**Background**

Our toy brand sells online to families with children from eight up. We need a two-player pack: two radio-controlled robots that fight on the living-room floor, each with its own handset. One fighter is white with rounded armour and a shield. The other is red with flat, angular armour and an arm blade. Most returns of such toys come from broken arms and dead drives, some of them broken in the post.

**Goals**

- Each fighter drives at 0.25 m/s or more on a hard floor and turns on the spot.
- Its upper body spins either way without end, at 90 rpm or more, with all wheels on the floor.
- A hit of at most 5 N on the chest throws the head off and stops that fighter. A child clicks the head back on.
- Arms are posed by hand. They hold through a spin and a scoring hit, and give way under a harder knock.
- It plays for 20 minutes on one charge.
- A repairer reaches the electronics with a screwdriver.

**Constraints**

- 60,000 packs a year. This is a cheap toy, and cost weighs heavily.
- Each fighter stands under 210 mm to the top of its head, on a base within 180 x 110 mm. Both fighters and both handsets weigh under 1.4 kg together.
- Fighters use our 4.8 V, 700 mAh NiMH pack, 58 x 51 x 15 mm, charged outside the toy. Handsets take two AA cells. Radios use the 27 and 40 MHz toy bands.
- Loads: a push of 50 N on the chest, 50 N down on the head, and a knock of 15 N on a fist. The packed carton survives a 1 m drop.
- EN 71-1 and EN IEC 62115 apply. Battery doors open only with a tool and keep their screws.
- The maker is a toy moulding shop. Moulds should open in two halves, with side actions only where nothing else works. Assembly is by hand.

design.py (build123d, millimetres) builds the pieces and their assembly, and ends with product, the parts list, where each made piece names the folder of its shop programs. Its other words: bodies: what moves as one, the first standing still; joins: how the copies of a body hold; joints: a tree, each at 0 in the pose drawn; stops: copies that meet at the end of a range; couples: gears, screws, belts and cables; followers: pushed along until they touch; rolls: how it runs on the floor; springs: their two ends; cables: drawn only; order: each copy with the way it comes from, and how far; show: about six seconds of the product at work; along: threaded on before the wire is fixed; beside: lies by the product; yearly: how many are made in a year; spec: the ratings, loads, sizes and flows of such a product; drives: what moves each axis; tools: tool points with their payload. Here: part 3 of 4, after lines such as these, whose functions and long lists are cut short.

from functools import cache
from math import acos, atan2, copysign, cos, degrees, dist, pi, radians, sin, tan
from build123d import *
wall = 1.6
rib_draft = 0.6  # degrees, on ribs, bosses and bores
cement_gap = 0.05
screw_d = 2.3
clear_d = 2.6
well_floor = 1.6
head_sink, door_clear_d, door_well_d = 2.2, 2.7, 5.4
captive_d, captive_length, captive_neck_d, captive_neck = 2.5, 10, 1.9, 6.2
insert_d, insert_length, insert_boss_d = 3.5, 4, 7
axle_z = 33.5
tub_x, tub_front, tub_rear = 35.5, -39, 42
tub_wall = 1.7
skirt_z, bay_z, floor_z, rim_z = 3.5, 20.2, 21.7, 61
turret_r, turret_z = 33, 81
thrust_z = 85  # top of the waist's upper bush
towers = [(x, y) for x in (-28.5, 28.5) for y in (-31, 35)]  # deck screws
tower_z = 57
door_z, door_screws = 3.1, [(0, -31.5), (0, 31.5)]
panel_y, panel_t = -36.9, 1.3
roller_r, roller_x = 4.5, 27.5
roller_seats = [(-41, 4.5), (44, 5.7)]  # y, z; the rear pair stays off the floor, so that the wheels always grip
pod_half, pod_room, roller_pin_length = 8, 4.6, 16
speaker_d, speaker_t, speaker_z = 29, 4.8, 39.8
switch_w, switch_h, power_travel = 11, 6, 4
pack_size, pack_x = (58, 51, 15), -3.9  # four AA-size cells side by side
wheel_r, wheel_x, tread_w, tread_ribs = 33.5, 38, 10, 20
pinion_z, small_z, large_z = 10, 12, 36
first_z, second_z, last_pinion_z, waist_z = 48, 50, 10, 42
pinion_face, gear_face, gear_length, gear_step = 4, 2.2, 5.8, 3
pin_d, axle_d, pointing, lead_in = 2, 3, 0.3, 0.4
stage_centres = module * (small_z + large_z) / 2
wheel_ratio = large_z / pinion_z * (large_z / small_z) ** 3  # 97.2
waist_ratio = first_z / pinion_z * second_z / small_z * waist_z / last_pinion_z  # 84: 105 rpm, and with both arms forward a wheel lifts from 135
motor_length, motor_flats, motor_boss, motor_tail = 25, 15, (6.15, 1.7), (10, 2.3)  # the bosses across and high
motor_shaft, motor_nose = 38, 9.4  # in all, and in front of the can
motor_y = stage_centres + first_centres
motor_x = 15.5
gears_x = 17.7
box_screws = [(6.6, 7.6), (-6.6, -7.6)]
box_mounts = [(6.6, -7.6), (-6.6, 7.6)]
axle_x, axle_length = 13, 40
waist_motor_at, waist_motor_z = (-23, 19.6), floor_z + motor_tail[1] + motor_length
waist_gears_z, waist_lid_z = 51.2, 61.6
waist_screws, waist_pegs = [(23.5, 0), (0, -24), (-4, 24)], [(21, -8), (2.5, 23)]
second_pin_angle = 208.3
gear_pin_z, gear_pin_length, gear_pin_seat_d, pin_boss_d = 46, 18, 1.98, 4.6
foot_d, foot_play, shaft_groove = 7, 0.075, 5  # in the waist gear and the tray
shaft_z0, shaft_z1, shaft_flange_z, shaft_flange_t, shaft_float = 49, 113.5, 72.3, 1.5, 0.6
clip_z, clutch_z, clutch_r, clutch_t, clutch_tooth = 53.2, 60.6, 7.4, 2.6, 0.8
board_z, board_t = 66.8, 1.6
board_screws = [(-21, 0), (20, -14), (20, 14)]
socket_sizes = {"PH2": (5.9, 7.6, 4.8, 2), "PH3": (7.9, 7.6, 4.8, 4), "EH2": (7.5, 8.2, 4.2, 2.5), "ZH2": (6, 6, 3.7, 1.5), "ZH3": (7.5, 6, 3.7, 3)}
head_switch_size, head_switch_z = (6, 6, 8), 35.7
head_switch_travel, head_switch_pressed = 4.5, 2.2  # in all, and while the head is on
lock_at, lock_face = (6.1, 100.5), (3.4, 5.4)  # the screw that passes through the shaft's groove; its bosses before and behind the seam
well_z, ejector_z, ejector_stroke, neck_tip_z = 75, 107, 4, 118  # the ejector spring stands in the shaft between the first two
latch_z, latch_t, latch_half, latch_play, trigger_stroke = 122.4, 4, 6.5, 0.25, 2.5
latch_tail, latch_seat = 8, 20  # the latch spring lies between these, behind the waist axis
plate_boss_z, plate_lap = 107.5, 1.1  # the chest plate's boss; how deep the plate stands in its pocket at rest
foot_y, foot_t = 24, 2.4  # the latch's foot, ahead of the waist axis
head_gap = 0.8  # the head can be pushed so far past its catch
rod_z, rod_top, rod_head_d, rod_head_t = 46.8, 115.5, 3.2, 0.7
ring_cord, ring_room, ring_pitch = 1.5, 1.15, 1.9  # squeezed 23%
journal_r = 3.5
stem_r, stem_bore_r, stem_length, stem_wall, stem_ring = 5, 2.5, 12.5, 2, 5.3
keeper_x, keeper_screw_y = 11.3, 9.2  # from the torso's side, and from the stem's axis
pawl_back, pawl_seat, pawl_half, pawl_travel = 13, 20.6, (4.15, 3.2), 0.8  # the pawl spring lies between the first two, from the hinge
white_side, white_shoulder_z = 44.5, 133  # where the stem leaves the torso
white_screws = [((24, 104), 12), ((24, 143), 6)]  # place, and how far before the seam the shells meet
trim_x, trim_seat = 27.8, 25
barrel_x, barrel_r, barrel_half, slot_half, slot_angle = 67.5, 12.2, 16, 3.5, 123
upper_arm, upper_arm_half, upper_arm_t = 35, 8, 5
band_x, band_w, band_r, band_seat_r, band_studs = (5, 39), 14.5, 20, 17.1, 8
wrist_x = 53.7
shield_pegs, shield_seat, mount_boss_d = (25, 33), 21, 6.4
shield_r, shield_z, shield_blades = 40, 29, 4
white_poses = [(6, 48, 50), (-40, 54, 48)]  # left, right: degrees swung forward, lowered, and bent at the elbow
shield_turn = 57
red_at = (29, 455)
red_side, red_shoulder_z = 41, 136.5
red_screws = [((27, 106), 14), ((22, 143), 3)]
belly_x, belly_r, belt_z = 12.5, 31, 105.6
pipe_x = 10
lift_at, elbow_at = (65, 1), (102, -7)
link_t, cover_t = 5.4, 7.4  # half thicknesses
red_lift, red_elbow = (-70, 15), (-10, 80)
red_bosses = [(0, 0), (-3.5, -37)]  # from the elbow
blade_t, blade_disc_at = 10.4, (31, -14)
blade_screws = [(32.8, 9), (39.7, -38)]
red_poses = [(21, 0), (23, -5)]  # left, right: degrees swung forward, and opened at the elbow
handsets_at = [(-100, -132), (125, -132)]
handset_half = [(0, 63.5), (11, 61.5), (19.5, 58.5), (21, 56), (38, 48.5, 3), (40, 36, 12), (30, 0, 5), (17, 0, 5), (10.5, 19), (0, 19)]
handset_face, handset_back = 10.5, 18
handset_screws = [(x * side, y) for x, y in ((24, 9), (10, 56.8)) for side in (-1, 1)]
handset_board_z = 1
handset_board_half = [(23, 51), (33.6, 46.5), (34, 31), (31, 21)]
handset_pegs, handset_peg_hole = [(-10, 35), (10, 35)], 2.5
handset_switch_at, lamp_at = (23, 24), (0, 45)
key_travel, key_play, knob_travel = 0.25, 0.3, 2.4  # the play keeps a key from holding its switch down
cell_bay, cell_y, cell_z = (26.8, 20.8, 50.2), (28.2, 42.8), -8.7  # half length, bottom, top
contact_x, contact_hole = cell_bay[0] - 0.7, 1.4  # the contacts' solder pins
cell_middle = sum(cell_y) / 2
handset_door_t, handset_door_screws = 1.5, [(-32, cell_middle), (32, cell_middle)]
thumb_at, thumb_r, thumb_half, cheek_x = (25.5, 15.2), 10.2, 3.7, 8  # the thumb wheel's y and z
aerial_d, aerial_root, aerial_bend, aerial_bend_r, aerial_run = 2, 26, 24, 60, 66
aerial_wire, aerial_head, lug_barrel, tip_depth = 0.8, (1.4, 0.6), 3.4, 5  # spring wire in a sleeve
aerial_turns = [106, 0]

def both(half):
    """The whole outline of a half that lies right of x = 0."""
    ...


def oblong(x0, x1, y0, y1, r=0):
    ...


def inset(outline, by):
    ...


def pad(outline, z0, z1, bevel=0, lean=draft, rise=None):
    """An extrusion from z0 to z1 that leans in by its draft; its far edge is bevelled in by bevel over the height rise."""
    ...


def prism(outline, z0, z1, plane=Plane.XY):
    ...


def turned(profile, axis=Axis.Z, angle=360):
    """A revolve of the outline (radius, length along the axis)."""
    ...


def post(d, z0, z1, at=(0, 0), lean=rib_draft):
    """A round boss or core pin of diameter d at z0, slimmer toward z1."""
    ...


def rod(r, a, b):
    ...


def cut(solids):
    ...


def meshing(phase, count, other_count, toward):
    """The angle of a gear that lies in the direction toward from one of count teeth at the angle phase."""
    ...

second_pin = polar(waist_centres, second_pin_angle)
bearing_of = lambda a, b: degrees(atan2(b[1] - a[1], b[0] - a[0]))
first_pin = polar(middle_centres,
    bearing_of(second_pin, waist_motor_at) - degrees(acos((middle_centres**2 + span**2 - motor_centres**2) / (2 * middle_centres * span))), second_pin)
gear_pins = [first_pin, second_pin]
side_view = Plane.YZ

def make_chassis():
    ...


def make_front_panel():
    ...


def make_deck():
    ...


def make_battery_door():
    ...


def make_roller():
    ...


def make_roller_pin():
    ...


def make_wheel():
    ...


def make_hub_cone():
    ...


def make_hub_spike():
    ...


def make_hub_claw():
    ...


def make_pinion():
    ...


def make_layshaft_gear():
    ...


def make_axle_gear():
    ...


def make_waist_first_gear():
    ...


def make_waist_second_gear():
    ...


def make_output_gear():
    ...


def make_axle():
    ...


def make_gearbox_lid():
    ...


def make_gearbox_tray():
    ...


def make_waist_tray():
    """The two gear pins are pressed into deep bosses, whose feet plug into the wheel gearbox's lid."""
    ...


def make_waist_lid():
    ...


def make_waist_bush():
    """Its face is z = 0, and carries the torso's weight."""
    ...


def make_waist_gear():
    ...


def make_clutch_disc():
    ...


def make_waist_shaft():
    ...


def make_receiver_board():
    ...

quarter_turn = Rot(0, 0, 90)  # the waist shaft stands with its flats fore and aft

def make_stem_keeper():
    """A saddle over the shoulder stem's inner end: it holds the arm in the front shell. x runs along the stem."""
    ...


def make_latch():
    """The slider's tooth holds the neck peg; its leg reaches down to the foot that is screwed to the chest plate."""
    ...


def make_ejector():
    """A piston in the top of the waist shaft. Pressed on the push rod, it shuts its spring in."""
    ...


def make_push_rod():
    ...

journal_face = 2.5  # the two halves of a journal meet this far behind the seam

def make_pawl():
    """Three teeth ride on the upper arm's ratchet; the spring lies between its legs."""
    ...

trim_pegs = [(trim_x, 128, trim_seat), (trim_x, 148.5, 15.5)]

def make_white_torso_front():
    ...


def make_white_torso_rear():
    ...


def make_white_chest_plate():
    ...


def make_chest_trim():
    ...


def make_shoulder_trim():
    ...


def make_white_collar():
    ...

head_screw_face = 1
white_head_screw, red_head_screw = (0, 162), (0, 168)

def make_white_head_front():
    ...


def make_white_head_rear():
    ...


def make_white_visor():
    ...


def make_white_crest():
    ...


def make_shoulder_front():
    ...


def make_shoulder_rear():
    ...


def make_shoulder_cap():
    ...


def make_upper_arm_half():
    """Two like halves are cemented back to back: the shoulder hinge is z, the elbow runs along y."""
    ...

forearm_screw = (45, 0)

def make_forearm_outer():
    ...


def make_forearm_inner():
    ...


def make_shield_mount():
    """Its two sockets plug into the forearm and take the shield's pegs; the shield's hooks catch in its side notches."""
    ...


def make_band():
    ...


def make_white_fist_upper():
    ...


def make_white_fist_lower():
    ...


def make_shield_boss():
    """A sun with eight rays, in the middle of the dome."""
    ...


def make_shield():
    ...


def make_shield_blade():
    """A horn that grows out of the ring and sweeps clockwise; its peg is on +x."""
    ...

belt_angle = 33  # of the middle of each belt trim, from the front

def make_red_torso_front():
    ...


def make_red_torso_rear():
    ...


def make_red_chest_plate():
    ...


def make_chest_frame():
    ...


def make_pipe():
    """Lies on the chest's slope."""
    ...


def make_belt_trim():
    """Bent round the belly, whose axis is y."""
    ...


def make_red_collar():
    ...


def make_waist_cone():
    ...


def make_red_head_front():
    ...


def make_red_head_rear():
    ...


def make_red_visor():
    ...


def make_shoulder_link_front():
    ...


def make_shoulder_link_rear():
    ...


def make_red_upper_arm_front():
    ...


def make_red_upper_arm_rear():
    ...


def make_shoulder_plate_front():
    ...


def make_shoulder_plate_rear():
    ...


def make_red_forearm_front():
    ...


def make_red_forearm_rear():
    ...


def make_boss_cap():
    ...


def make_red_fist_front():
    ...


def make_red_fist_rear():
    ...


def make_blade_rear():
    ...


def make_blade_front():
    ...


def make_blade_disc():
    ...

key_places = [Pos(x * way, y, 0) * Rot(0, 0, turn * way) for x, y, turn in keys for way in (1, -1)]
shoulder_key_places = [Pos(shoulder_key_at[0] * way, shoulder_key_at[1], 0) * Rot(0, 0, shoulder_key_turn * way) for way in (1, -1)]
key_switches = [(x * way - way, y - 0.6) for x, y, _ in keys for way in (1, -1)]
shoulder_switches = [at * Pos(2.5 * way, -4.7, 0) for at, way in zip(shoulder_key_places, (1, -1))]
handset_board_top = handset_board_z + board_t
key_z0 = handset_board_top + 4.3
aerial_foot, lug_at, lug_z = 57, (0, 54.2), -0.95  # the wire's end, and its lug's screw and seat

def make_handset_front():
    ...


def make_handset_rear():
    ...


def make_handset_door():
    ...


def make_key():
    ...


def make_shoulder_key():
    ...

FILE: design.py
def make_switch_knob():
    """It slips over the switch's slider, and its flange is trapped under the shell."""
    with BuildPart() as knob:
        add([pad(oblong(-1.9, 1.9, -1.55, 1.55), handset_face - 3, handset_face + 2.2, 0.4), prism(oblong(-5.8, 5.8, -2, 2), handset_face - 3,
            handset_face - wall - 0.15)])
        cut(prism(oblong(-0.85, 0.85, -0.85, 0.85), handset_face - 3, handset_face + 0.3))
    return knob.part


def make_handset_wheel():
    """The thumb wheel between the grips turns freely."""
    r, half, hub = thumb_r, thumb_half, pin_d / 2 + 0.1
    face = [(hub, half + 0.15), (2.3, half + 0.15), (2.4, 1), (r - 1.7, 1), (r - 1.6, half), (r - 0.5, half), (r - 0.1, half - 0.5)]
    with BuildPart() as wheel:
        add(turned([*face, (r, 0), *[(x, -z) for x, z in reversed(face)]]))
        with PolarLocations(0, 18):
            cut([pad([(r - 0.3, 0), (r + 0.5, -0.8), (r + 0.5, 0.8)], 0, z, lean=-rib_draft) for z in (-half, half)])
    return wheel.part


def make_side_grip():
    """A slat on the red handset's left flank, behind the seam."""
    outline = both(handset_half[1:-1])
    with BuildPart() as grip:
        add(pad(inset(outline, -1.3), -0.5, -9, 0.4) & pad(oblong(-45, -35, 29, 41), -0.5, -9))
        cut(pad(inset(outline, -cement_gap), 0, -10))
    return grip.part


def make_handset_board():
    with BuildPart() as board:
        add(prism(both(handset_board_half), 0, board_t))
        with Locations(*handset_pegs):
            Hole(handset_peg_hole / 2)
        with Locations(*[(x, y) for x in (contact_x, -contact_x) for y in cell_y]):
            Hole(contact_hole / 2)
    return board.part


aerial_knee = (aerial_bend_r * (1 - cos(radians(aerial_bend))), 0, aerial_root + aerial_bend_r * sin(radians(aerial_bend)))
aerial_end = Pos(*aerial_knee) * Rot(0, aerial_bend, 0) * Pos(0, 0, aerial_run)


def aerial_line(d, start, short):
    """A round section along the aerial, from start to short of its end."""
    with BuildPart() as line:
        with BuildLine():
            Line((0, 0, start), (0, 0, aerial_root))
            TangentArc((0, 0, aerial_root), aerial_knee, tangent=(0, 0, 1))
            Line(aerial_knee, (aerial_end * Pos(0, 0, -short)).position)
        with BuildSketch(Plane.XY.offset(start)):
            Circle(d / 2)
        sweep()
    return line.part


def make_aerial():
    """A springy whip; its end is headed, so that the tip which is moulded over it can't be pulled off."""
    with BuildPart() as aerial:
        add([aerial_line(aerial_wire, 0, 0), post(aerial_head[0], -aerial_head[1], 0, lean=0).moved(aerial_end)])
    return aerial.part


def make_aerial_sleeve():
    with BuildPart() as sleeve:
        add(aerial_line(aerial_d, lug_barrel + 0.1, tip_depth))
        cut(aerial_line(aerial_wire + 0.04, 0, 0))
    return sleeve.part


def make_aerial_tip():
    wire, (head, high) = aerial_wire / 2, aerial_head
    with BuildPart() as tip:
        add(turned([(0, 0), (head / 2, 0), (head / 2, -high), (wire, -high), (wire, -tip_depth), (2.1, -tip_depth), (1.95, 2.4, 1.7), (0, 2.4)]))
    return tip.part


def make_aerial_lug():
    with BuildPart() as lug:  # its ring lies on z = 0; the barrel is crimped on the wire
        start, axis_z = aerial_foot - lug_at[1], -lug_z
        add([post(5, 0, 0.4, lean=0), prism(oblong(-0.9, 0.9, 0, start + 0.5), 0, 0.4), rod(axis_z, (0, start, axis_z), (0, start + lug_barrel, axis_z))])
        cut([post(clear_d, 0, 0.4, lean=0), rod(aerial_wire / 2, (0, start, axis_z), (0, start + lug_barrel, axis_z))])
    return lug.part


# ---------------------------------------------------------------- springs and bought parts
springs = {  # wire, outside, active coils, free length, fitted length
    "clutch": (1, 13.2, 3, 15, shaft_flange_z - clutch_z - clutch_t),  # 9.5 N
    "ejector": (0.45, 5.6, 21, 50, ejector_z - well_z),  # 2.3 N with the head on
    "latch": (0.35, 3.8, 14, 19.5, latch_seat - latch_tail),  # 1.7 N, against a drag of 0.5 greased and 1.4 dry
    "pawl": (0.9, 6, 3, 8.6, pawl_seat - pawl_back),  # 14 N, and 22 on a crest
}
low = (Align.CENTER, Align.CENTER, Align.MIN)
high = (Align.CENTER, Align.CENTER, Align.MAX)


def coil(name):
    wire, outside, _, _, fitted = springs[name]
    with BuildPart() as spring:
        Cylinder(outside / 2, fitted, align=low)
        Hole(outside / 2 - wire)
    return spring.part


def make_clutch_spring():
    return coil("clutch")


def make_ejector_spring():
    return coil("ejector")


def make_latch_spring():
    return coil("latch")


def make_pawl_spring():
    return coil("pawl")


def make_captive_screw():
    r, neck = captive_d / 2, captive_neck_d / 2
    with BuildPart() as screw:
        add(turned([(0, -captive_length), (r - 0.3, -captive_length), (r, 0.3 - captive_length), (r, -captive_neck), (neck, -captive_neck), (neck, 0),
            (2.5, 0), (2.5, 0.9), (1.45, 2.1), (0, 2.1)]))
        with Locations((0, 0, 2.1)), PolarLocations(0, 2, angular_range=180):
            Box(2.4, 0.5, 1, align=high, mode=Mode.SUBTRACT)
    return screw.part


def make_insert():
    with BuildPart() as insert:
        Cylinder(insert_d / 2, insert_length, align=high)
        Hole(captive_d / 2)
    return insert.part


def make_screw(length=8):
    with BuildPart() as screw:
        add(turned([(0, -length), (0.25, -length), (screw_d / 2, 1.84 - length), (screw_d / 2, 0), (2.2, 0), (2.2, 1.1), (1.45, 1.9), (0, 1.9)]))
        with Locations((0, 0, 1.9)), PolarLocations(0, 2, angular_range=180):
            Box(2.4, 0.5, 1, align=high, mode=Mode.SUBTRACT)
    return screw.part


def make_pin(length=16):
    with BuildPart() as pin:
        Cylinder(pin_d / 2, length, align=low)
        chamfer(pin.edges().filter_by(GeomType.CIRCLE), 0.2)
    return pin.part


def make_motor():
    back = -motor_length - motor_tail[1]
    with BuildPart() as case:
        Cylinder(10, motor_length, align=high)
        Box(20, motor_flats, motor_length, align=high, mode=Mode.INTERSECT)
        Cylinder(motor_boss[0] / 2, motor_boss[1], align=low)
        Cylinder(motor_tail[0] / 2, -back, align=high)
        with Locations((-3, -8, -23), (3, -8, -23)):  # terminals
            Box(0.4, 2, 1.6)
        cut(turned([(0, back), (1.05, back), (1.05, -21.5), (6.3, -21.5), (6.3, -3.5), (1.05, -3.5), (1.05, 2), (0, 2)]))
    return case.part


def make_rotor():
    back = motor_nose - motor_shaft
    with BuildPart() as rotor:
        add(turned([(0, back), (1, back), (1, -21.3), (6, -21.3), (6, -3.7), (1, -3.7), (1, motor_nose - 0.2), (0.8, motor_nose), (0, motor_nose)]))
    return rotor.part


def make_clip(groove, outside, t):
    g, r = groove / 2, outside / 2
    with BuildPart() as clip:  # DIN 6799
        Cylinder(r, t, align=low)
        Hole(g)
        cut(prism(both([(0.82 * g, 0), (0.82 * g, -0.8 * g), (0.65 * r, -1.1 * r)]), 0, t))
    return clip.part


def make_friction_ring(r=journal_r):
    with BuildPart() as ring:
        Torus(r + ring_cord / 2, ring_cord / 2)
    return ring.part


def make_battery_pack():
    with BuildPart() as pack:
        Box(*pack_size, align=low)
        fillet(pack.edges().filter_by(Axis.Y), 7)
    return pack.part


def make_battery_plug():
    with BuildPart() as plug:  # a mated pair of polarised two-pole housings
        Box(5.5, 20, 3.4, align=low)
        with Locations((0, 3, 3.4)):
            Box(2, 8, 0.8, align=low)
    return plug.part


def make_speaker():
    with BuildPart() as speaker:
        add(turned([(0, 0.8), (12.8, 0.8), (13, 0), (speaker_d / 2, 0), (speaker_d / 2, speaker_t - 0.3), (8, speaker_t - 0.3), (8, speaker_t),
            (0, speaker_t)]))
    return speaker.part


def make_power_switch():
    with BuildPart() as switch:  # its flanges straddle the wall; z points outward from the wall's inner face
        with Locations((0, 0, -4.5)):
            Box(switch_w, switch_h, 4.6 + tub_wall, align=low)
        with Locations((0, 0, -0.7), (0, 0, tub_wall + 0.1)):
            Box(switch_w + 4, switch_h, 0.5, align=low)
        with Locations((-3, 0, -4.5), (0, 0, -4.5)):
            Box(0.5, 1.4, 1.6, align=high)
        Box(3 + power_travel, 3.1, 5, align=low, mode=Mode.SUBTRACT)
    return switch.part


def make_power_slider():
    with BuildPart() as slider:  # drawn on
        with Locations((power_travel / 2, 0, 0)):
            Box(3, 3, tub_wall + 3.5, align=low)
    return slider.part


def make_head_switch():
    with BuildPart() as switch:
        Box(*head_switch_size, align=low)
        with Locations((-1.2, 0, 0), (1.2, 0, 0)):
            Box(0.5, 0.9, 3, align=high)
        cut(post(2.1, 2, head_switch_size[2], lean=0))
    return switch.part


def make_head_button():
    with BuildPart() as button:  # drawn pressed
        with Locations((0, 0, rod_z - head_switch_z)):
            Cylinder(1, 6.6, align=high)
    return button.part


def make_socket(kind="PH2"):
    across, deep, height, _ = socket_sizes[kind]
    with BuildPart() as socket:  # with its plug in; the mouth faces -y
        with Locations((0, deep / 2, 0)):
            Box(across, deep, height, align=low)
        with Locations((0, -1, 0.4)):
            Box(across - 0.5, 2.4, height - 0.8, align=low)
    return socket.part


aerial_socket_h = 5.7


def make_aerial_socket():
    with BuildPart() as socket:  # PicoBlade, top entry, with its plug in
        Box(4.25, 3.2, aerial_socket_h, align=low)
    return socket.part


def make_foil_aerial():
    with BuildPart() as foil:
        Box(14, 36, 0.1, align=high)
    return foil.part


cell_length, cell_d, contact_t = 50.3, 14.3, 0.4  # IEC R6


def make_cell():
    r = cell_d / 2
    with BuildPart() as cell:
        add(turned([(0, 0), (r - 0.4, 0), (r, 0.5), (r, 48.6), (r - 0.4, 49.1), (2.55, 49.1), (2.55, cell_length), (0, cell_length)]))
    return cell.part


def contact(cells, spring_at):
    """A battery contact at the +x end of the bay, between its floor and the door, with its pins soldered in the board."""
    x, gap = cell_bay[0], 2 * (cell_bay[0] - contact_t) - cell_length
    with BuildPart() as plate:
        add(prism(oblong(min(cells) - 4, max(cells) + 4, 1.6 - handset_back, -1.4), x - contact_t, x, side_view))
        add([rod(0.6, (contact_x, y, -3), (contact_x, y, handset_board_top + 0.6)) for y in cells])
        for y in spring_at:
            add(turned([(2.6, 0), (3.4, 0), (2.4, -gap), (1.6, -gap)], Axis.X).moved(Pos(x - contact_t, y, cell_z)))
    return plate.part


def make_plus_contact():
    return contact([0], [])


def make_minus_contact():
    return contact([0], [0])


def make_link_contact():
    half = (cell_y[1] - cell_y[0]) / 2
    return contact([-half, half], [half])


def make_key_switch():
    with BuildPart() as switch:
        Box(4.5, 4.5, 3.3, align=low)
        cut(post(2.5, 1.3, 4, lean=0))
    return switch.part


def make_key_button():
    with BuildPart() as button:
        add(post(2.4, 1.3 + key_travel, key_z0 - handset_board_top, lean=0))
    return button.part


def make_side_switch():
    with BuildPart() as switch:
        add(prism(oblong(-2.3, 2.3, -1.7, 0.9), 0, 3.2))
        cut(prism(oblong(-0.95, 0.95, -0.8, 1), 0.95, 2.25))
    return switch.part


def make_side_button():
    with BuildPart() as button:
        add(prism(oblong(-0.9, 0.9, key_travel - 0.8, 1.9), 1, 2.2))
    return button.part


def make_slide_switch():
    with BuildPart() as switch:
        Box(8.6, 3.6, 4.7, align=low)
        with Locations((0, 0, 2)):
            Box(1.5 + knob_travel, 1.6, 3, align=low, mode=Mode.SUBTRACT)
    return switch.part


def make_slider():
    with BuildPart() as slider:  # drawn on
        with Locations((knob_travel / 2, 0, 2)):
            Box(1.5, 1.5, 5.5, align=low)
    return slider.part


lamp_z = handset_face - 1.5


def make_lamp():
    with BuildPart() as lamp:
        add(turned([(0, 0), (1.9, 0), (1.9, 1), (1.5, 1), (1.5, 5.16, 1.45), (0, 5.16)]))
        with Locations((-1.27, 0, 0), (1.27, 0, 0)):
            Box(0.5, 0.5, lamp_z - handset_board_top, align=high)
    return lamp.part


# ---------------------------------------------------------------- places
upright, over, about_y = Rot(90, 0, 0), Rot(180, 0, 0), Rot(0, 180, 0)
robots = [Pos(), Pos(*red_at)]
sides = [robot * Rot(0, 0, turn) for robot in robots for turn in (0, 180)]  # white left, white right, red left, red right
white, red = torsos = [robot * upright for robot in robots]
handsets = [Pos(x, y, 0) * upright for x, y in handsets_at]
ways = (1, -1)


def on_shaft(x, y=0, turn=0):
    """A place on one of the wheel gearbox's shafts, with z outward."""
    return Pos(x, y, axle_z) * Rot(0, 90, 0) * Rot(0, 0, turn)


third_turn = meshing(0, large_z, small_z, 90)
second_turn = meshing(third_turn, large_z, small_z, 270)
first_turn = meshing(second_turn, large_z, small_z, 90)
wheel_pinion = on_shaft(gears_x + 0.2, motor_y, meshing(first_turn, large_z, pinion_z, 90))
first_gear = on_shaft(gears_x, stage_centres, first_turn)
second_gear = on_shaft(gears_x + gear_step, 0, second_turn)
third_gear = on_shaft(gears_x + 2 * gear_step, stage_centres, third_turn)
waist_second_turn = meshing(0, waist_z, last_pinion_z, second_pin_angle)

waist_first_turn = meshing(waist_second_turn, second_z, small_z, bearing_of(second_pin, first_pin))
waist_pinion = Pos(*waist_motor_at, waist_gears_z) * Rot(0, 0, meshing(waist_first_turn, first_z, pinion_z, bearing_of(first_pin, waist_motor_at)))
waist_first = Pos(*first_pin, waist_gears_z) * Rot(0, 0, waist_first_turn)
waist_second = Pos(*second_pin, waist_gears_z + gear_step) * Rot(0, 0, waist_second_turn)
motors = [*[side * on_shaft(motor_x, motor_y) for side in sides], *[robot * Pos(*waist_motor_at, waist_motor_z) * Rot(0, 0, 180) for robot in robots]]
rollers = [robot * Pos(roller_x * way, y, z) * Rot(0, 90 * way, 0) for robot in robots for way in ways for y, z in roller_seats]
hubs = [side * on_shaft(wheel_x) for side in sides]
# Each socket's x, its edge (front or rear) and its kind. Only the motors share a kind, so no lead fits where it would do harm.
sockets = {"left motor": (-15, -1, "PH2"), "right motor": (-7, -1, "PH2"), "waist motor": (-20, 1, "PH2"), "battery": (15, -1, "EH2"),
    "power switch": (12, 1, "PH3"), "head switch": (6, -1, "ZH3"), "speaker": (20.5, 1, "ZH2")}
socket_y, board_top = 26, board_z + board_t
power_switch_at = Pos(0, tub_rear - tub_wall, rim_z - switch_h / 2 - 0.2) * Rot(-90, 0, 0)
foil_at, aerial_socket_at = (17, 0, turret_z - wall), (25.8, 7.2)

flips = [Pos(), about_y]  # the right arm is the left one turned round
barrels = [white * flip * Pos(barrel_x, white_shoulder_z, 0) * Rot(-way * pose[0], 0, 0) for flip, way, pose in zip(flips, ways, white_poses)]
upper_arms = [barrel * Rot(0, 0, -pose[1]) for barrel, pose in zip(barrels, white_poses)]
forearms = [arm * Pos(upper_arm, 0, 0) * Rot(-90, 0, 0) * Rot(0, 0, -way * pose[2]) for arm, way, pose in zip(upper_arms, ways, white_poses)]
shield_place = forearms[1] * Pos(shield_pegs[0], 0, 0)
red_arms = [red * flip * Pos(0, red_shoulder_z, 0) * Rot(-way * pose[0], 0, 0) for flip, way, pose in zip(flips, ways, red_poses)]
red_elbows = [arm * Pos(*elbow_at) * Rot(0, 0, pose[1]) for arm, pose in zip(red_arms, red_poses)]
stem_rings = [*[b * Pos(white_side - barrel_x - stem_ring, 0, 0) for b in barrels], *[a * Pos(red_side - stem_ring, 0, 0) for a in red_arms]]
lifts = [*barrels, *[arm * Pos(*lift_at) for arm in red_arms]]
elbows = [*forearms, *red_elbows]
ring_pairs = lambda places, apart=ring_pitch: [at * Pos(0, 0, way * apart / 2) for at in places for way in ways]
keepers = [t * flip * Pos(x - keeper_x, z, 0) * Rot(90 + 90 * way, 0, 0) for t, x, z in zip(torsos, (white_side, red_side), (white_shoulder_z, red_shoulder_z))
    for flip, way in zip(flips, ways)]
pawls = [at * Pos(-pawl_back, 0, 0) * Rot(0, -90, 0) for at in barrels]  # z points away from the ratchet
door_seats = [*[r * Pos(x, y, door_z + head_sink) * over for r in robots for x, y in door_screws],
    *[h * Pos(*at, head_sink - handset_back) * over for h in handsets for at in handset_door_screws]]
thumbs = [h * Pos(0, *thumb_at) * Rot(0, 90, 0) for h in handsets]
lugs = [h * Pos(*lug_at, lug_z) for h in handsets]
aerials = [h * Pos(0, aerial_foot, 0) * Rot(-90, 0, 0) * Rot(0, 0, -turn) for h, turn in zip(handsets, aerial_turns)]


def from_behind(x, y, face):
    """A screw that enters a boss at z = face from behind the seam."""
    return Pos(x, y, face - well_floor) * over


def socket_places(kind):
    return [r * Pos(x, edge * socket_y, board_top) * Rot(0, 0, 90 + 90 * edge) for r in robots for x, edge, own in sockets.values() if own == kind]


def on_faces(place, half):
    return [place * Pos(0, 0, half), place * Pos(0, 0, -half) * over]


if __name__ == "__main__":
    chassis, front_panel, deck, battery_door = make_chassis(), make_front_panel(), make_deck(), make_battery_door()
    roller, roller_pin, wheel, hub_cone, hub_spike, hub_claw = make_roller(), make_roller_pin(), make_wheel(), make_hub_cone(), make_hub_spike(), make_hub_claw()
    gearbox_tray, gearbox_lid, waist_tray, waist_lid = make_gearbox_tray(), make_gearbox_lid(), make_waist_tray(), make_waist_lid()
    pinion, layshaft_gear, axle_gear, output_gear, waist_gear = make_pinion(), make_layshaft_gear(), make_axle_gear(), make_output_gear(), make_waist_gear()
    axle, waist_shaft, clutch_disc, latch, ejector, push_rod = make_axle(), make_waist_shaft(), make_clutch_disc(), make_latch(), make_ejector(), make_push_rod()
    motor, rotor, receiver_board, socket, friction_ring = make_motor(), make_rotor(), make_receiver_board(), make_socket(), make_friction_ring()
    screw, short_screw, long_screw = make_screw(8), make_screw(7), make_screw(10)
    waist_bush, stem_friction_ring, handset_board = make_waist_bush(), make_friction_ring(stem_r), make_handset_board()
    chest_trim, shoulder_trim, shoulder_cap, upper_arm_shell, band = make_chest_trim(), make_shoulder_trim(), make_shoulder_cap(), make_upper_arm_half(), make_band()
    shoulder_front, shoulder_rear, forearm_outer, forearm_inner = make_shoulder_front(), make_shoulder_rear(), make_forearm_outer(), make_forearm_inner()
    fist_upper, fist_lower, shield_mount, shield_blade = make_white_fist_upper(), make_white_fist_lower(), make_shield_mount(), make_shield_blade()
    pipe, belt_trim, boss_cap, blade_disc = make_pipe(), make_belt_trim(), make_boss_cap(), make_blade_disc()
    link_front, link_rear, plate_front, plate_rear = make_shoulder_link_front(), make_shoulder_link_rear(), make_shoulder_plate_front(), make_shoulder_plate_rear()
    arm_front, arm_rear, red_forearm_front, red_forearm_rear = make_red_upper_arm_front(), make_red_upper_arm_rear(), make_red_forearm_front(), make_red_forearm_rear()
    red_fist_front, red_fist_rear = make_red_fist_front(), make_red_fist_rear()
    handset_front, handset_rear, key, shoulder_key = make_handset_front(), make_handset_rear(), make_key(), make_shoulder_key()
    switch_knob, handset_wheel, aerial, aerial_tip = make_switch_knob(), make_handset_wheel(), make_aerial(), make_aerial_tip()
    first_waist_gear, second_waist_gear, stem_keeper, pawl = make_waist_first_gear(), make_waist_second_gear(), make_stem_keeper(), make_pawl()
    captive_screw, insert, screw_clip, aerial_sleeve = make_captive_screw(), make_insert(), make_clip(captive_neck_d, 4.5, 0.5), make_aerial_sleeve()
    knob_at = Pos(handset_switch_at[0] + knob_travel / 2, handset_switch_at[1], 0)
    cell_end = cell_length + contact_t - cell_bay[0]

    assembly = Compound(children=[
        *[r * chassis for r in robots],  # Chassis
        *[r * Pos(0, panel_y + panel_t, 0) * upright * front_panel for r in robots],  # Front panel
        *[r * deck for r in robots],  # Deck
        *[r * Pos(x, y, tower_z - well_floor) * over * screw for r in robots for x, y in towers],  # Deck screw
        *[r * Pos(0, 0, door_z) * battery_door for r in robots],  # Battery door
        *[at * captive_screw for at in door_seats],  # Door screw
        *[at * Pos(0, 0, -well_floor - 0.55) * screw_clip for at in door_seats],  # Screw clip
        *[at * Pos(0, 0, -captive_neck) * insert for at in door_seats],  # Door insert
        *[r * Pos(pack_x, 0, door_z + wall) * make_battery_pack() for r in robots],  # Battery pack
        *[r * Pos(29.8, 3, door_z + wall) * make_battery_plug() for r in robots],  # Battery plug
        *[at * roller for at in rollers],  # Roller
        *[at * Pos(0, 0, pod_half - roller_pin_length) * roller_pin for at in rollers],  # Roller pin
        *[r * Pos(0, tub_rear - tub_wall - 0.35, speaker_z) * upright * make_speaker() for r in robots],  # Speaker
        *[r * power_switch_at * make_power_switch() for r in robots],  # Power switch
        *[r * power_switch_at * make_power_slider() for r in robots],  # Power slider
        *[r * Pos(*foil_at) * make_foil_aerial() for r in robots],  # Foil aerial
        *[r * Pos(0, 0, axle_z) * gearbox_tray for r in robots],  # Gearbox tray
        *[r * Pos(0, 0, axle_z) * gearbox_lid for r in robots],  # Gearbox lid
        *[r * Pos(x, y, axle_z + well_floor) * screw for r in robots for x, y in box_screws],  # Gearbox screw
        *[r * Pos(x, y, axle_z + well_floor) * screw for r in robots for x, y in box_mounts],  # Mounting screw
        *[r * Pos(0, 0, head_switch_z) * make_head_switch() for r in robots],  # Head switch
        *[r * Pos(0, 0, head_switch_z) * make_head_button() for r in robots],  # Head button
        *[at * motor for at in motors],  # Motor
        *[at * rotor for at in motors],  # Rotor
        *[at * pinion for at in (*[s * wheel_pinion for s in sides], *[r * waist_pinion for r in robots])],  # Pinion
        *[s * on_shaft(15.5, stage_centres) * make_pin(16) for s in sides],  # Layshaft
        *[s * at * layshaft_gear for at in (first_gear, third_gear) for s in sides],  # Layshaft gear
        *[r * waist_first * first_waist_gear for r in robots],  # Waist first gear
        *[r * waist_second * second_waist_gear for r in robots],  # Waist second gear
        *[s * second_gear * axle_gear for s in sides],  # Axle gear
        *[s * on_shaft(gears_x + 3 * gear_step) * output_gear for s in sides],  # Output gear
        *[s * on_shaft(axle_x) * axle for s in sides],  # Axle
        *[at * wheel for at in hubs],  # Wheel
        *[at * hub_cone for at in hubs],  # Hub cone
        *[at * Rot(0, 0, turn) * hub_spike for at, turn in zip(hubs[:2], (38, 12))],  # Hub spike
        *[at * hub_claw for at in hubs[2:]],  # Hub claw
        *[r * waist_tray for r in robots],  # Waist tray
        *[r * waist_lid for r in robots],  # Waist lid
        *[r * Pos(x, y, waist_lid_z + wall) * long_screw for r in robots for x, y in waist_screws],  # Waist screw
        *[r * Pos(*at, gear_pin_z) * make_pin(gear_pin_length) for r in robots for at in gear_pins],  # Gear pin
        *[r * Pos(0, 0, thrust_z) * waist_bush for r in robots],  # Waist bush
        *[r * quarter_turn * waist_shaft for r in robots],  # Waist shaft
        *[r * waist_gear for r in robots],  # Waist gear
        *[r * quarter_turn * clutch_disc for r in robots],  # Clutch disc
        *[r * Pos(0, 0, clutch_z + clutch_t) * make_clutch_spring() for r in robots],  # Clutch spring
        *[r * Pos(0, 0, clip_z) * make_clip(shaft_groove, 11, 0.7) for r in robots],  # Shaft clip
        robots[0] * Pos(0, 0, board_z) * receiver_board,  # White receiver board-1
        robots[1] * Pos(0, 0, board_z) * receiver_board,  # Red receiver board-1
        *[r * Pos(x, y, board_top) * short_screw for r in robots for x, y in board_screws],  # Board screw
        *[at * socket for at in socket_places("PH2")],  # Socket
        *[at * make_socket("EH2") for at in socket_places("EH2")],  # Battery socket
        *[at * make_socket("PH3") for at in socket_places("PH3")],  # Power switch socket
        *[at * make_socket("ZH3") for at in socket_places("ZH3")],  # Head switch socket
        *[at * make_socket("ZH2") for at in socket_places("ZH2")],  # Speaker socket
        *[r * Pos(*aerial_socket_at, board_top) * make_aerial_socket() for r in robots],  # Aerial socket
        *[r * latch for r in robots],  # Latch
        *[t * Pos(0, plate_boss_z, foot_y - foot_t) * over * screw for t in torsos],  # Latch screw
        *[r * Pos(0, latch_seat, latch_z + latch_t / 2) * upright * make_latch_spring() for r in robots],  # Latch spring
        *[r * ejector for r in robots],  # Ejector
        *[r * Pos(0, 0, rod_z) * push_rod for r in robots],  # Push rod
        *[r * Pos(0, 0, well_z) * make_ejector_spring() for r in robots],  # Ejector spring
        *[t * from_behind(x * way, y, face) * screw for t, places in zip(torsos, (white_screws, red_screws)) for (x, y), face in places for way in ways],  # Torso screw
        *[t * from_behind(*lock_at, -lock_face[1]) * make_screw(16) for t in torsos],  # Lock screw
        *[at * stem_keeper for at in keepers],  # Stem keeper
        *[at * Pos(0, way * keeper_screw_y, wall) * screw for at in keepers for way in ways],  # Keeper screw
        *[t * from_behind(*at, head_screw_face) * screw for t, at in zip(torsos, (white_head_screw, red_head_screw))],  # Head screw
        *[at * Rot(0, 90, 0) * stem_friction_ring for at in stem_rings],  # Stem ring
        *[at * friction_ring for at in (*lifts[:2], *ring_pairs(lifts[2:], 2 * ring_pitch), *lifts[2:])],  # Lift ring
        *[at * friction_ring for at in ring_pairs(elbows)],  # Elbow ring
        *[at * from_behind(0, 0, -journal_face) * screw for at in elbows],  # Elbow screw
        robots[0] * make_white_collar(),  # White collar-1
        white * make_white_torso_front(),  # White torso front-1
        white * make_white_torso_rear(),  # White torso rear-1
        white * make_white_chest_plate(),  # White chest plate-1
        *[white * Pos(trim_x * way, trim_pegs[0][1], trim_seat) * chest_trim for way in ways],  # Chest trim
        *[white * Pos(x, 0, 0) * shoulder_trim for x in (0, -2 * trim_x)],  # Shoulder trim
        white * make_white_head_front(),  # White head front-1
        white * make_white_head_rear(),  # White head rear-1
        white * make_white_visor(),  # White visor-1
        white * make_white_crest(),  # White crest-1
        *[at * shoulder_front for at in barrels],  # Shoulder front
        *[at * shoulder_rear for at in barrels],  # Shoulder rear
        *[at * from_behind(0, 0, -journal_face) * screw for at in barrels],  # Shoulder screw
        *[at * pawl for at in barrels],  # Pawl
        *[at * make_pawl_spring() for at in pawls],  # Pawl spring
        *[face * shoulder_cap for at in barrels for face in on_faces(at, barrel_half)],  # Shoulder cap
        *[half * upper_arm_shell for at in upper_arms for half in on_faces(at, 0)],  # Upper arm half
        *[at * forearm_outer for at in forearms],  # Forearm outer
        *[at * forearm_inner for at in forearms],  # Forearm inner
        *[at * from_behind(*forearm_screw, 3) * screw for at in forearms],  # Forearm screw
        *[at * Pos(x + band_w / 2, 0, 0) * Rot(0, 90, 0) * band for at in forearms for x in band_x],  # Band
        *[at * shield_mount for at in forearms],  # Shield mount
        *[at * Pos(wrist_x, 0, 0) * upright * fist_upper for at in forearms],  # White fist upper
        *[at * Pos(wrist_x, 0, 0) * upright * fist_lower for at in forearms],  # White fist lower
        shield_place * make_shield(),  # Shield-1
        shield_place * make_shield_boss(),  # Shield boss-1
        *[shield_place * Rot(0, 0, shield_turn + 360 * i / shield_blades) * shield_blade for i in range(shield_blades)],  # Shield blade
        robots[1] * make_waist_cone(),  # Waist cone-1
        robots[1] * make_red_collar(),  # Red collar-1
        red * make_red_torso_front(),  # Red torso front-1
        red * make_red_torso_rear(),  # Red torso rear-1
        red * make_red_chest_plate(),  # Red chest plate-1
        red * make_chest_frame(),  # Chest frame-1
        *[red * Pos(x, 0, 0) * pipe for x in (0, -2 * pipe_x)],  # Pipe
        *[red * Pos(belly_x * way, belt_z, 0) * Rot(0, belt_angle * way, 0) * belt_trim for way in ways],  # Belt trim
        red * make_red_head_front(),  # Red head front-1
        red * make_red_head_rear(),  # Red head rear-1
        red * make_red_visor(),  # Red visor-1
        *[at * link_front for at in red_arms],  # Shoulder link front
        *[at * link_rear for at in red_arms],  # Shoulder link rear
        *[at * plate_front for at in red_arms],  # Shoulder plate front
        *[at * plate_rear for at in red_arms],  # Shoulder plate rear
        *[at * arm_front for at in red_arms],  # Red upper arm front
        *[at * arm_rear for at in red_arms],  # Red upper arm rear
        *[at * red_forearm_front for at in red_elbows],  # Red forearm front
        *[at * red_forearm_rear for at in red_elbows],  # Red forearm rear
        *[at * from_behind(*red_bosses[1], -journal_face) * screw for at in red_elbows],  # Wrist screw
        *[face * boss_cap for at in red_elbows for boss in red_bosses for face in on_faces(at * Pos(*boss), cover_t)],  # Boss cap
        *[at * red_fist_front for at in red_elbows],  # Red fist front
        *[at * red_fist_rear for at in red_elbows],  # Red fist rear
        red_elbows[1] * make_blade_front(),  # Blade front-1
        red_elbows[1] * make_blade_rear(),  # Blade rear-1
        *[red_elbows[1] * from_behind(*at, 0) * screw for at in blade_screws],  # Blade screw
        *[face * blade_disc for face in on_faces(red_elbows[1] * Pos(*blade_disc_at) * Rot(0, 0, 35), blade_t)],  # Blade disc
        *[h * handset_front for h in handsets],  # Handset front
        *[h * handset_rear for h in handsets],  # Handset rear
        *[h * from_behind(*at, 0) * screw for h in handsets for at in handset_screws],  # Handset screw
        *[h * Pos(0, 0, -handset_back) * make_handset_door() for h in handsets],  # Handset door
        handsets[0] * Pos(0, 0, handset_board_z) * handset_board,  # Red handset board-1
        handsets[1] * Pos(0, 0, handset_board_z) * handset_board,  # Blue handset board-1
        *[h * Pos(-way * cell_end, y, cell_z) * Rot(0, 90 * way, 0) * make_cell() for h in handsets for way, y in zip(ways, cell_y)],  # Cell
        *[h * Pos(0, cell_y[0], 0) * make_plus_contact() for h in handsets],  # Plus contact
        *[h * Pos(0, cell_y[1], 0) * make_minus_contact() for h in handsets],  # Minus contact
        *[h * Pos(0, cell_middle, 0) * Rot(0, 0, 180) * make_link_contact() for h in handsets],  # Link contact
        *[h * Pos(*at, handset_board_top) * make_key_switch() for h in handsets for at in key_switches],  # Key switch
        *[h * Pos(*at, handset_board_top) * make_key_button() for h in handsets for at in key_switches],  # Key button
        *[h * at * Pos(0, 0, handset_board_top) * make_side_switch() for h in handsets for at in shoulder_switches],  # Side switch
        *[h * at * Pos(0, 0, handset_board_top) * make_side_button() for h in handsets for at in shoulder_switches],  # Side button
        *[h * Pos(*handset_switch_at, handset_board_top) * make_slide_switch() for h in handsets],  # Slide switch
        *[h * Pos(*handset_switch_at, handset_board_top) * make_slider() for h in handsets],  # Slider
        *[h * Pos(*lamp_at, lamp_z) * make_lamp() for h in handsets],  # Lamp
        *[handsets[0] * at * key for at in key_places],  # Red key
        *[handsets[1] * at * key for at in key_places],  # Blue key
        *[handsets[0] * at * shoulder_key for at in shoulder_key_places],  # Red shoulder key
        *[handsets[1] * at * shoulder_key for at in shoulder_key_places],  # Blue shoulder key
        handsets[0] * knob_at * switch_knob,  # Red knob-1
        handsets[1] * knob_at * switch_knob,  # Blue knob-1
        thumbs[0] * handset_wheel,  # Red handset wheel-1
        thumbs[1] * handset_wheel,  # Blue handset wheel-1
        *[at * Pos(0, 0, cheek_x - roller_pin_length) * roller_pin for at in thumbs],  # Roller pin
        handsets[0] * make_side_grip(),  # Red side grip-1
        *[at * aerial for at in aerials],  # Aerial
        *[at * aerial_sleeve for at in aerials],  # Aerial sleeve
        *[at * make_aerial_lug() for at in lugs],  # Aerial lug
        *[at * Pos(0, 0, 0.4) * screw for at in lugs],  # Aerial screw
        *[at * aerial_end * aerial_tip for at in aerials],  # Aerial tip
    ])


# ---------------------------------------------------------------- product
def made(finish, *names, material="ABS", folder=None):
    return {name: {"folder": folder or name.lower().replace(" ", "_"), "material": material, "finish": finish} for name in names}


def bought(what, *names, **more):
    return {name: {"bought": what, **more} for name in names}


def switch_unit(what, fixed, moving, grams):
    return {**bought(what, fixed, finish="black plastic", grams=grams), **bought(what, moving, finish="black plastic", grams=0.03)}


dark, snow, teal, scarlet, black = "#37312f plastic", "#f1f2f6 plastic", "#14bdb8 plastic", "#dc1a20 plastic", "#23242a plastic"
bronze, gunmetal, natural, key_red, key_blue = "#6d5b49 paint", "#8b8d8e paint", "#ece8dc plastic", "#f0343c plastic", "#12a8dc plastic"
motor_name = "FA-130 size DC motor 3 to 6 V 0.5 A, 8800 rpm at 4.8 V, knurled shaft, 100 nF suppressor"

pieces = {
    **made(dark, "Chassis", "Deck", "Battery door", "Wheel", "Hub cone", "Hub spike", "Waist cone", "White chest plate", "Upper arm half",
        "White visor"),
    **made("#d9dbe0 paint", "Front panel"),
    **made(natural, "Gearbox tray", "Gearbox lid", "Waist tray", "Waist lid", "Stem keeper"),
    **made(natural, "Roller", "Layshaft gear", "Waist first gear", "Waist gear", "Waist shaft", "Latch", "Pawl", material="acetal (POM)"),
    **made(natural, "Pinion", "Axle gear", "Output gear", "Waist second gear", "Waist bush", "Clutch disc", "Ejector", material="PA6"),
    **made("nickel", "Axle", "Roller pin", "Push rod", material="cold-heading steel C10C"),
    **made("stainless steel", "Clutch spring", "Ejector spring", "Latch spring", "Pawl spring", material="stainless steel 304"),  # hard-drawn spring wire
    **made("green", "Red receiver board", "Red handset board", material="FR4"),  # 27 MHz
    **made("green", "White receiver board", "Blue handset board", material="FR4"),  # 40 MHz
    **made(snow, "White torso front", "White torso rear", "White head front", "White head rear", "Shoulder front", "Shoulder rear", "Forearm outer",
        "Forearm inner", "Shield mount", "Shield"),
    **made(teal, "White collar", "White crest", "Shoulder cap", "Band", "Shield boss"),
    **made(bronze, "Chest trim", "White fist upper", "White fist lower", "Shield blade", "Pipe"),
    **made(scarlet, "Hub claw", "Red collar", "Red torso front", "Red torso rear", "Red chest plate", "Red head front", "Red head rear",
        "Shoulder plate front", "Shoulder plate rear",
           "Red forearm front", "Red forearm rear", "Blade front", "Blade rear"),
    **made(gunmetal, "Shoulder trim", "Shoulder link front", "Shoulder link rear", "Red upper arm front", "Red upper arm rear", "Boss cap",
        "Red fist front", "Red fist rear", "Blade disc"),
    **made("#6b625b paint", "Chest frame", "Red visor"),
    **made("#bf7a24 paint", "Belt trim"),
    **made(black, "Handset front", "Handset rear", "Handset door"),
    **made("stainless steel", "Aerial", material="stainless steel 304"),
    **made(key_red, "Aerial tip"),
    **made(key_red, "Red side grip", folder="side_grip"),
    **{name: entry for colour, finish in (("Red", key_red), ("Blue", key_blue))
        for what, folder in (("key", "key"), ("shoulder key", "shoulder_key"), ("knob", "switch_knob"), ("handset wheel", "handset_wheel"))
       for name, entry in made(finish, f"{colour} {what}", folder=folder).items()},
    **bought("TAPPING 2.3x8", *[f"{use} screw" for use in ("Deck", "Gearbox", "Mounting", "Latch", "Keeper", "Torso", "Head", "Elbow", "Shoulder", "Forearm",
        "Wrist", "Blade", "Handset", "Aerial")]),
    **bought("TAPPING 2.3x16", "Lock screw"),
    **bought("captive pan head screw M2.5 x 10, cross recess, waisted shank", "Door screw", finish="zinc steel", material="steel", grams=0.5,
        threads=[{"male": True, "d": captive_d, "pitch": 0.45, "from": [0, 0, -captive_neck], "to": [0, 0, -captive_length]}]),
    **bought("DIN6799 1.9", "Screw clip"),
    **bought("INSERT M2.5x4", "Door insert"),
    **bought("TAPPING 2.3x7", "Board screw"),
    **bought("TAPPING 2.3x10", "Waist screw"),
    **bought("ISO2338 2x16", "Layshaft"),
    **bought("ISO2338 2x18", "Gear pin"),
    **bought("DIN6799 5", "Shaft clip"),
    **bought("O-ring 7 x 1.5, NBR 90 Shore A", "Lift ring", "Elbow ring", finish="black rubber", material="rubber NBR", grams=0.06),
    **bought("O-ring 10 x 1.5, NBR 90 Shore A", "Stem ring", finish="black rubber", material="rubber NBR", grams=0.08),
    **bought("soft sleeving 2 x 0.8, cut to length", "Aerial sleeve", finish="black plastic", material="TPE", grams=0.3),
    **bought("crimp ring terminal M2.5, 0.5 mm2, tinned", "Aerial lug", finish="nickel", material="brass C260", grams=0.1),
    **bought("CELL AA", "Cell", grams=23),
    **bought(motor_name, "Motor", finish="zinc steel", material="steel", grams=11.5),
    **bought(motor_name, "Rotor", finish="copper", material="steel", grams=6),
    **bought("NiMH battery pack 4.8 V 700 mAh, 4 x AA, with resettable fuse and keyed plug", "Battery pack", finish="#2c62b8 plastic", grams=80),
    **bought("JST SYP two-pole plug and socket 3 A", "Battery plug", finish="red plastic", material="PA6", grams=0.8),
    **bought("speaker 29 mm 32 ohm 0.5 W", "Speaker", finish="black plastic", grams=4),
    **switch_unit("slide switch 30 V 2 A, slot mounted", "Power switch", "Power slider", 1.2),
    **switch_unit("plunger detector switch 6 x 6 x 8, travel 4.5, makes after 1, 30 V 0.1 A", "Head switch", "Head button", 0.6),
    **bought("JST PH two-pole socket with plug 2 A", "Socket", finish="white plastic", material="PA6", grams=0.2),
    **bought("JST EH two-pole socket with plug 3 A", "Battery socket", finish="white plastic", material="PA6", grams=0.3),
    **bought("JST PH three-pole socket with plug 2 A", "Power switch socket", finish="white plastic", material="PA6", grams=0.3),
    **bought("JST ZH three-pole socket with plug 1 A", "Head switch socket", finish="white plastic", material="PA6", grams=0.15),
    **bought("JST ZH two-pole socket with plug 1 A", "Speaker socket", finish="white plastic", material="PA6", grams=0.15),
    **bought("Molex PicoBlade two-pole socket with plug, top entry", "Aerial socket", finish="white plastic", material="PA6", grams=0.1),
    **bought("self-adhesive copper foil 14 x 36", "Foil aerial", finish="copper", material="copper", grams=0.3),
    **bought("AA battery contact, plus, with solder pin", "Plus contact", finish="nickel", material="steel", grams=0.3),
    **bought("AA battery contact, coil spring, with solder pin", "Minus contact", finish="nickel", material="steel", grams=0.4),
    **bought("AA battery contact, dual, with coil spring and solder pins", "Link contact", finish="nickel", material="steel", grams=0.7),
    **switch_unit("tactile switch 4.5 x 4.5 x 4.3, 12 V 50 mA", "Key switch", "Key button", 0.15),
    **switch_unit("tactile switch, side push, 12 V 50 mA", "Side switch", "Side button", 0.1),
    **switch_unit("slide switch 8.6 x 3.6, surface mount, 30 V 0.3 A", "Slide switch", "Slider", 0.3),
    **bought("LED 3 mm 2 V 5 mA, long leads", "Lamp", finish="clear", grams=0.1),
}

fighters = ("white", "red")
hands = ("left", "right")
bodies, joins, joints, couples, drives, stops, followers, coils = {"frame": ["Chassis-1"]}, [], [], [], [], [], [], []


def copies(name, k, each=1):
    """The names of the k-th set of copies of a piece, with each copies in a set."""
    return [f"{name}-{k * each + i + 1}" for i in range(each)]


def one(name, k):
    return f"{name}-{k + 1}"


def some(k, *names):
    return [one(name, k) for name in names]


def board_sockets(k):
    return [*copies("Socket", k, 3), *some(k, "Battery socket", "Power switch socket", "Head switch socket", "Speaker socket", "Aerial socket")]


def point(place, *at):
    return [round(v, 3) for v in (place * Pos(*at) if at else place).position]


def way_of(place, *along):
    return [round(v, 5) for v in (place * Pos(*(along or (0, 0, 1)))).position - place.position]


def joint(name, on, place, moving, kind="hinge", **more):
    """A body on its own joint, whose axis is z of place."""
    bodies[name] = moving
    joints.append({"name": name, "type": kind, "on": on, "moves": name, "at": point(place), "axis": way_of(place), **more})


def geared(name, place, moving, drive, counts, between):
    joint(name, "frame", place, moving)
    couples.append({"follows": name, "drive": drive, "ratio": -counts[0] / counts[1], "between": between})


motor_stall, motor_rpm, mesh_yield = 0.0016, 8800, 0.9  # N m and free speed at 4.8 V; what one stage passes on


def driven(name, k, ratio, stages):
    peak = motor_stall * ratio * mesh_yield**stages
    drives.append({"joint": name, "by": some(k, "Motor", "Rotor"), "rated": round(0.4 * peak, 3), "peak": round(peak, 3),
        "speed": round(6 * motor_rpm / ratio)})
    joins.append([one("Pinion", k), one("Rotor", k), "press"])


wheel_names = [f"{who} {hand} wheel" for who in fighters for hand in hands]
for k, (name, side) in enumerate(zip(wheel_names, sides)):
    tip = one("Hub spike", k) if k < 2 else one("Hub claw", k - 2)
    first, third = one("Layshaft gear", k), one("Layshaft gear", k + 4)
    joint(name, "frame", hubs[k], [*some(k, "Axle", "Output gear", "Wheel", "Hub cone"), tip])
    geared(f"{name} third gear", side * third_gear, [third], name, (large_z, small_z), [third, one("Output gear", k)])
    geared(f"{name} second gear", side * second_gear, [one("Axle gear", k)], f"{name} third gear", (large_z, small_z), [one("Axle gear", k), third])
    geared(f"{name} first gear", side * first_gear, [first], f"{name} second gear", (large_z, small_z), [first, one("Axle gear", k)])
    geared(f"{name} rotor", motors[k], some(k, "Rotor", "Pinion"), f"{name} first gear", (large_z, pinion_z), [one("Pinion", k), first])
    driven(name, k, wheel_ratio, 4)
    joins += [[*some(k, "Output gear", "Axle"), "press"], [*some(k, "Wheel", "Axle"), "press"], [*some(k, "Hub cone", "Wheel"), "glue"],
        [tip, one("Hub cone", k), "glue"]]

roller_names = [f"{who} {hand} {end} roller" for who in fighters for hand in hands for end in ("front", "rear")]
for k, (name, at) in enumerate(zip(roller_names, rollers)):
    joint(name, "frame", at, [one("Roller", k)])
    joins.append([one("Roller pin", k), one("Chassis", k // 4), "press"])

trims = [[*copies("Chest trim", 0, 2), *copies("Shoulder trim", 0, 2)], ["Chest frame-1", *copies("Pipe", 0, 2), *copies("Belt trim", 0, 2)]]
faces = [["White visor-1", "White crest-1"], ["Red visor-1"]]
for k, (who, robot) in enumerate(zip(fighters, robots)):
    front, rear, plate, collar_ring, head_front, head_rear = [f"{who.title()} {part}-1"
        for part in ("torso front", "torso rear", "chest plate", "collar", "head front", "head rear")]
    waist, first, second = f"{who} waist", *some(k, "Waist first gear", "Waist second gear")
    # The waist gear is loose on its shaft and drives it through the clutch, which slips only when the arms are blocked; both are one body
    spindle = some(k, "Waist shaft", "Waist gear", "Clutch disc", "Clutch spring", "Shaft clip", "Latch spring", "Ejector spring", "Lock screw")
    inside = [*copies("Torso screw", k, 4), *copies("Stem keeper", k, 2), *copies("Keeper screw", k, 4)]
    joint(waist, "frame", robot * Pos(0, 0, turret_z), [*spindle, front, rear, collar_ring, *trims[k], *inside])
    geared(f"{waist} second gear", robot * waist_second, [second], waist, (waist_z, last_pinion_z), [second, one("Waist gear", k)])
    geared(f"{waist} first gear", robot * waist_first, [first], f"{waist} second gear", (second_z, small_z), [first, second])
    geared(f"{waist} rotor", motors[4 + k], some(4 + k, "Rotor", "Pinion"), f"{waist} first gear", (first_z, pinion_z), [one("Pinion", 4 + k), first])
    driven(waist, 4 + k, waist_ratio, 3)

    trigger, head, thrower = f"{who} trigger", f"{who} head", f"{who} ejector"
    joint(trigger, waist, robot * Pos(0, 0, latch_z + latch_t / 2) * Rot(-90, 0, 0), [*some(k, "Latch", "Latch screw"), plate], "slide",
        range=[0, trigger_stroke])
    joint(head, waist, robot * Pos(0, 0, latch_z), [head_front, head_rear, one("Head screw", k), *faces[k]], "slide", range=[-head_gap, 40],
        comes_out=True, after={trigger: trigger_stroke}, holds_by=[one("Latch", k), head_rear])
    joint(thrower, waist, robot * Pos(0, 0, ejector_z), some(k, "Ejector", "Push rod"), "slide", range=[-head_gap, ejector_stroke])
    followers.append({"joint": thrower, "between": [one("Ejector", k), head_rear], "toward": 1})
    button, slider = some(k, "Head button", "Head switch"), some(k, "Power slider", "Power switch")
    joint(f"{who} head switch", "frame", robot * Pos(0, 0, rod_z - 2), button[:1], "slide",
        range=[head_switch_pressed - head_switch_travel, head_switch_pressed])
    followers.append({"joint": f"{who} head switch", "between": [button[0], one("Push rod", k)], "toward": 1})
    joint(f"{who} power switch", "frame", robot * power_switch_at * Pos(0, 0, 1) * Rot(0, -90, 0), slider[:1], "slide", range=[0, power_travel],
        holds_by=slider)
    stops += [{"joint": trigger, "at": 0, "between": [one("Latch", k), front]}, {"joint": trigger, "at": trigger_stroke, "between": [plate, front]},
        {"joint": thrower, "at": ejector_stroke, "between": some(k, "Push rod", "Waist shaft")}]
    latch_line = latch_z + latch_t / 2
    coils += [{"copy": one("Latch spring", k), "from": [waist, point(robot, 0, latch_seat, latch_line)],
        "to": [trigger, point(robot, 0, latch_tail, latch_line)]},
              {"copy": one("Ejector spring", k), "from": [waist, point(robot, 0, 0, well_z)], "to": [thrower, point(robot, 0, 0, ejector_z)]}]
    joins += [[*some(k, "Push rod", "Ejector"), "press"], [*some(k, "Foil aerial", "Deck"), "glue"],
        [*some(k, "Shaft clip", "Waist shaft"), "snap"], *[[pin, one("Waist tray", k), "press"] for pin in copies("Gear pin", k, 2)]]
    joins += [[trim, front, "glue"] for trim in trims[k]] + [[trim, head_front, "glue"] for trim in faces[k]]
    joins += [[name, f"{who.title()} receiver board-1", "solder"] for name in board_sockets(k)]
joins.append(["Waist cone-1", "Deck-2", "glue"])
for k, housing in enumerate((*copies("Chassis", 0, 2), *copies("Handset rear", 0, 2))):
    joins += [[insert, housing, "press"] for insert in copies("Door insert", k, 2)]
    joins += [[*both_of, "snap"] for both_of in zip(copies("Screw clip", k, 2), copies("Door screw", k, 2))]

white_lift = [(-75.8, 75.8), (-75.8, 69.5)]  # from level, left and right
white_elbow = 89.6  # each way from straight
red_elbow_open = 70
shield_set = ["Shield-1", "Shield boss-1", *copies("Shield blade", 0, shield_blades)]
blade_set = ["Blade front-1", "Blade rear-1", *copies("Blade screw", 0, 2), *copies("Blade disc", 0, 2)]

for k, hand in enumerate(hands):
    swing, lift, elbow = [f"white {hand} {axis}" for axis in ("swing", "lift", "elbow")]
    _, lowered, bent = white_poses[k]
    halves, caps, bands, fist = copies("Upper arm half", k, 2), copies("Shoulder cap", k, 2), copies("Band", k, 2), some(k, "White fist upper",
        "White fist lower")
    joint(swing, "white waist", stem_rings[k] * Rot(0, 90 * ways[k], 0),
        [*some(k, "Shoulder front", "Shoulder rear", "Shoulder screw", "Stem ring", "Lift ring", "Pawl spring"), *caps],
        holds_by=[one("Stem ring", k), "White torso front-1"])
    joint(lift, swing, lifts[k], halves, range=[limit + lowered for limit in white_lift[k]], holds_by=[one("Pawl", k), halves[0]])
    click = f"white {hand} pawl"
    joint(click, swing, pawls[k], [one("Pawl", k)], "slide", range=[0, pawl_travel])
    followers.append({"joint": click, "between": [one("Pawl", k), halves[0]], "toward": -1})
    coils.append({"copy": one("Pawl spring", k), "from": [swing, point(pawls[k], 0, 0, pawl_seat - pawl_back)], "to": [click, point(pawls[k])]})
    rings = copies("Elbow ring", k, 2)
    joint(elbow, lift, elbows[k] * flips[1 - k],
        [*some(k, "Forearm outer", "Forearm inner", "Shield mount", "Forearm screw", "Elbow screw"), *rings, *bands, *fist, *shield_set * k],
          range=[-white_elbow - bent, white_elbow - bent], holds_by=[rings[0], halves[0]])
    joins += [[*halves, "glue"], [*fist, "glue"], [fist[0], one("Forearm outer", k), "glue"], [caps[0], one("Shoulder front", k), "glue"],
        [caps[1], one("Shoulder rear", k), "glue"], [*some(k, "Shoulder front", "Shoulder rear"), "glue"]]
    joins += [[name, one("Forearm outer", k), "glue"] for name in (*bands, one("Shield mount", k))]

    swing, lift, elbow = [f"red {hand} {axis}" for axis in ("swing", "lift", "elbow")]
    link, plates, arm, shells, fist = [some(k, f"{part} front", f"{part} rear") for part in ("Shoulder link", "Shoulder plate", "Red upper arm",
        "Red forearm", "Red fist")]
    caps, lift_rings, rings = copies("Boss cap", k, 4), [*copies("Lift ring", 1 + k, 2), one("Lift ring", 6 + k)], copies("Elbow ring", 2 + k, 2)
    joint(swing, "red waist", stem_rings[2 + k] * Rot(0, 90 * ways[k], 0), [*link, one("Stem ring", 2 + k)],
        holds_by=[one("Stem ring", 2 + k), "Red torso front-1"])
    # With the elbow bent the arm lowers by 35 degrees before the fist meets the base; the whole range is given with the elbow open
    joint(lift, swing, lifts[2 + k], [*plates, *arm, *lift_rings], range=list(red_lift), after={elbow: red_elbow_open},
        holds_by=[lift_rings[0], link[0]])
    joint(elbow, lift, elbows[2 + k], [*shells, *fist, *caps, one("Wrist screw", k), one("Elbow screw", 2 + k), *rings, *blade_set * k],
          range=[limit - red_poses[k][1] for limit in red_elbow], holds_by=[rings[0], arm[0]])
    joins += [[*halves, "glue"] for halves in (link, plates, arm, fist)] + [[*pieces_of, "glue"]
        for pieces_of in (*zip(arm, plates), *zip(fist, shells), *zip(caps, shells * 2))]
joins += [["Shield-1", "Shield mount-2", "snap"], *[[name, "Shield-1", "glue"] for name in shield_set[1:]],
    ["Blade disc-1", "Blade rear-1", "glue"], ["Blade disc-2", "Blade front-1", "glue"]]

accents = ("Red", "Blue")
soldered = [[*copies("Key switch", k, 4), *copies("Side switch", k, 2), *some(k, "Slide switch", "Lamp")] for k in range(2)]
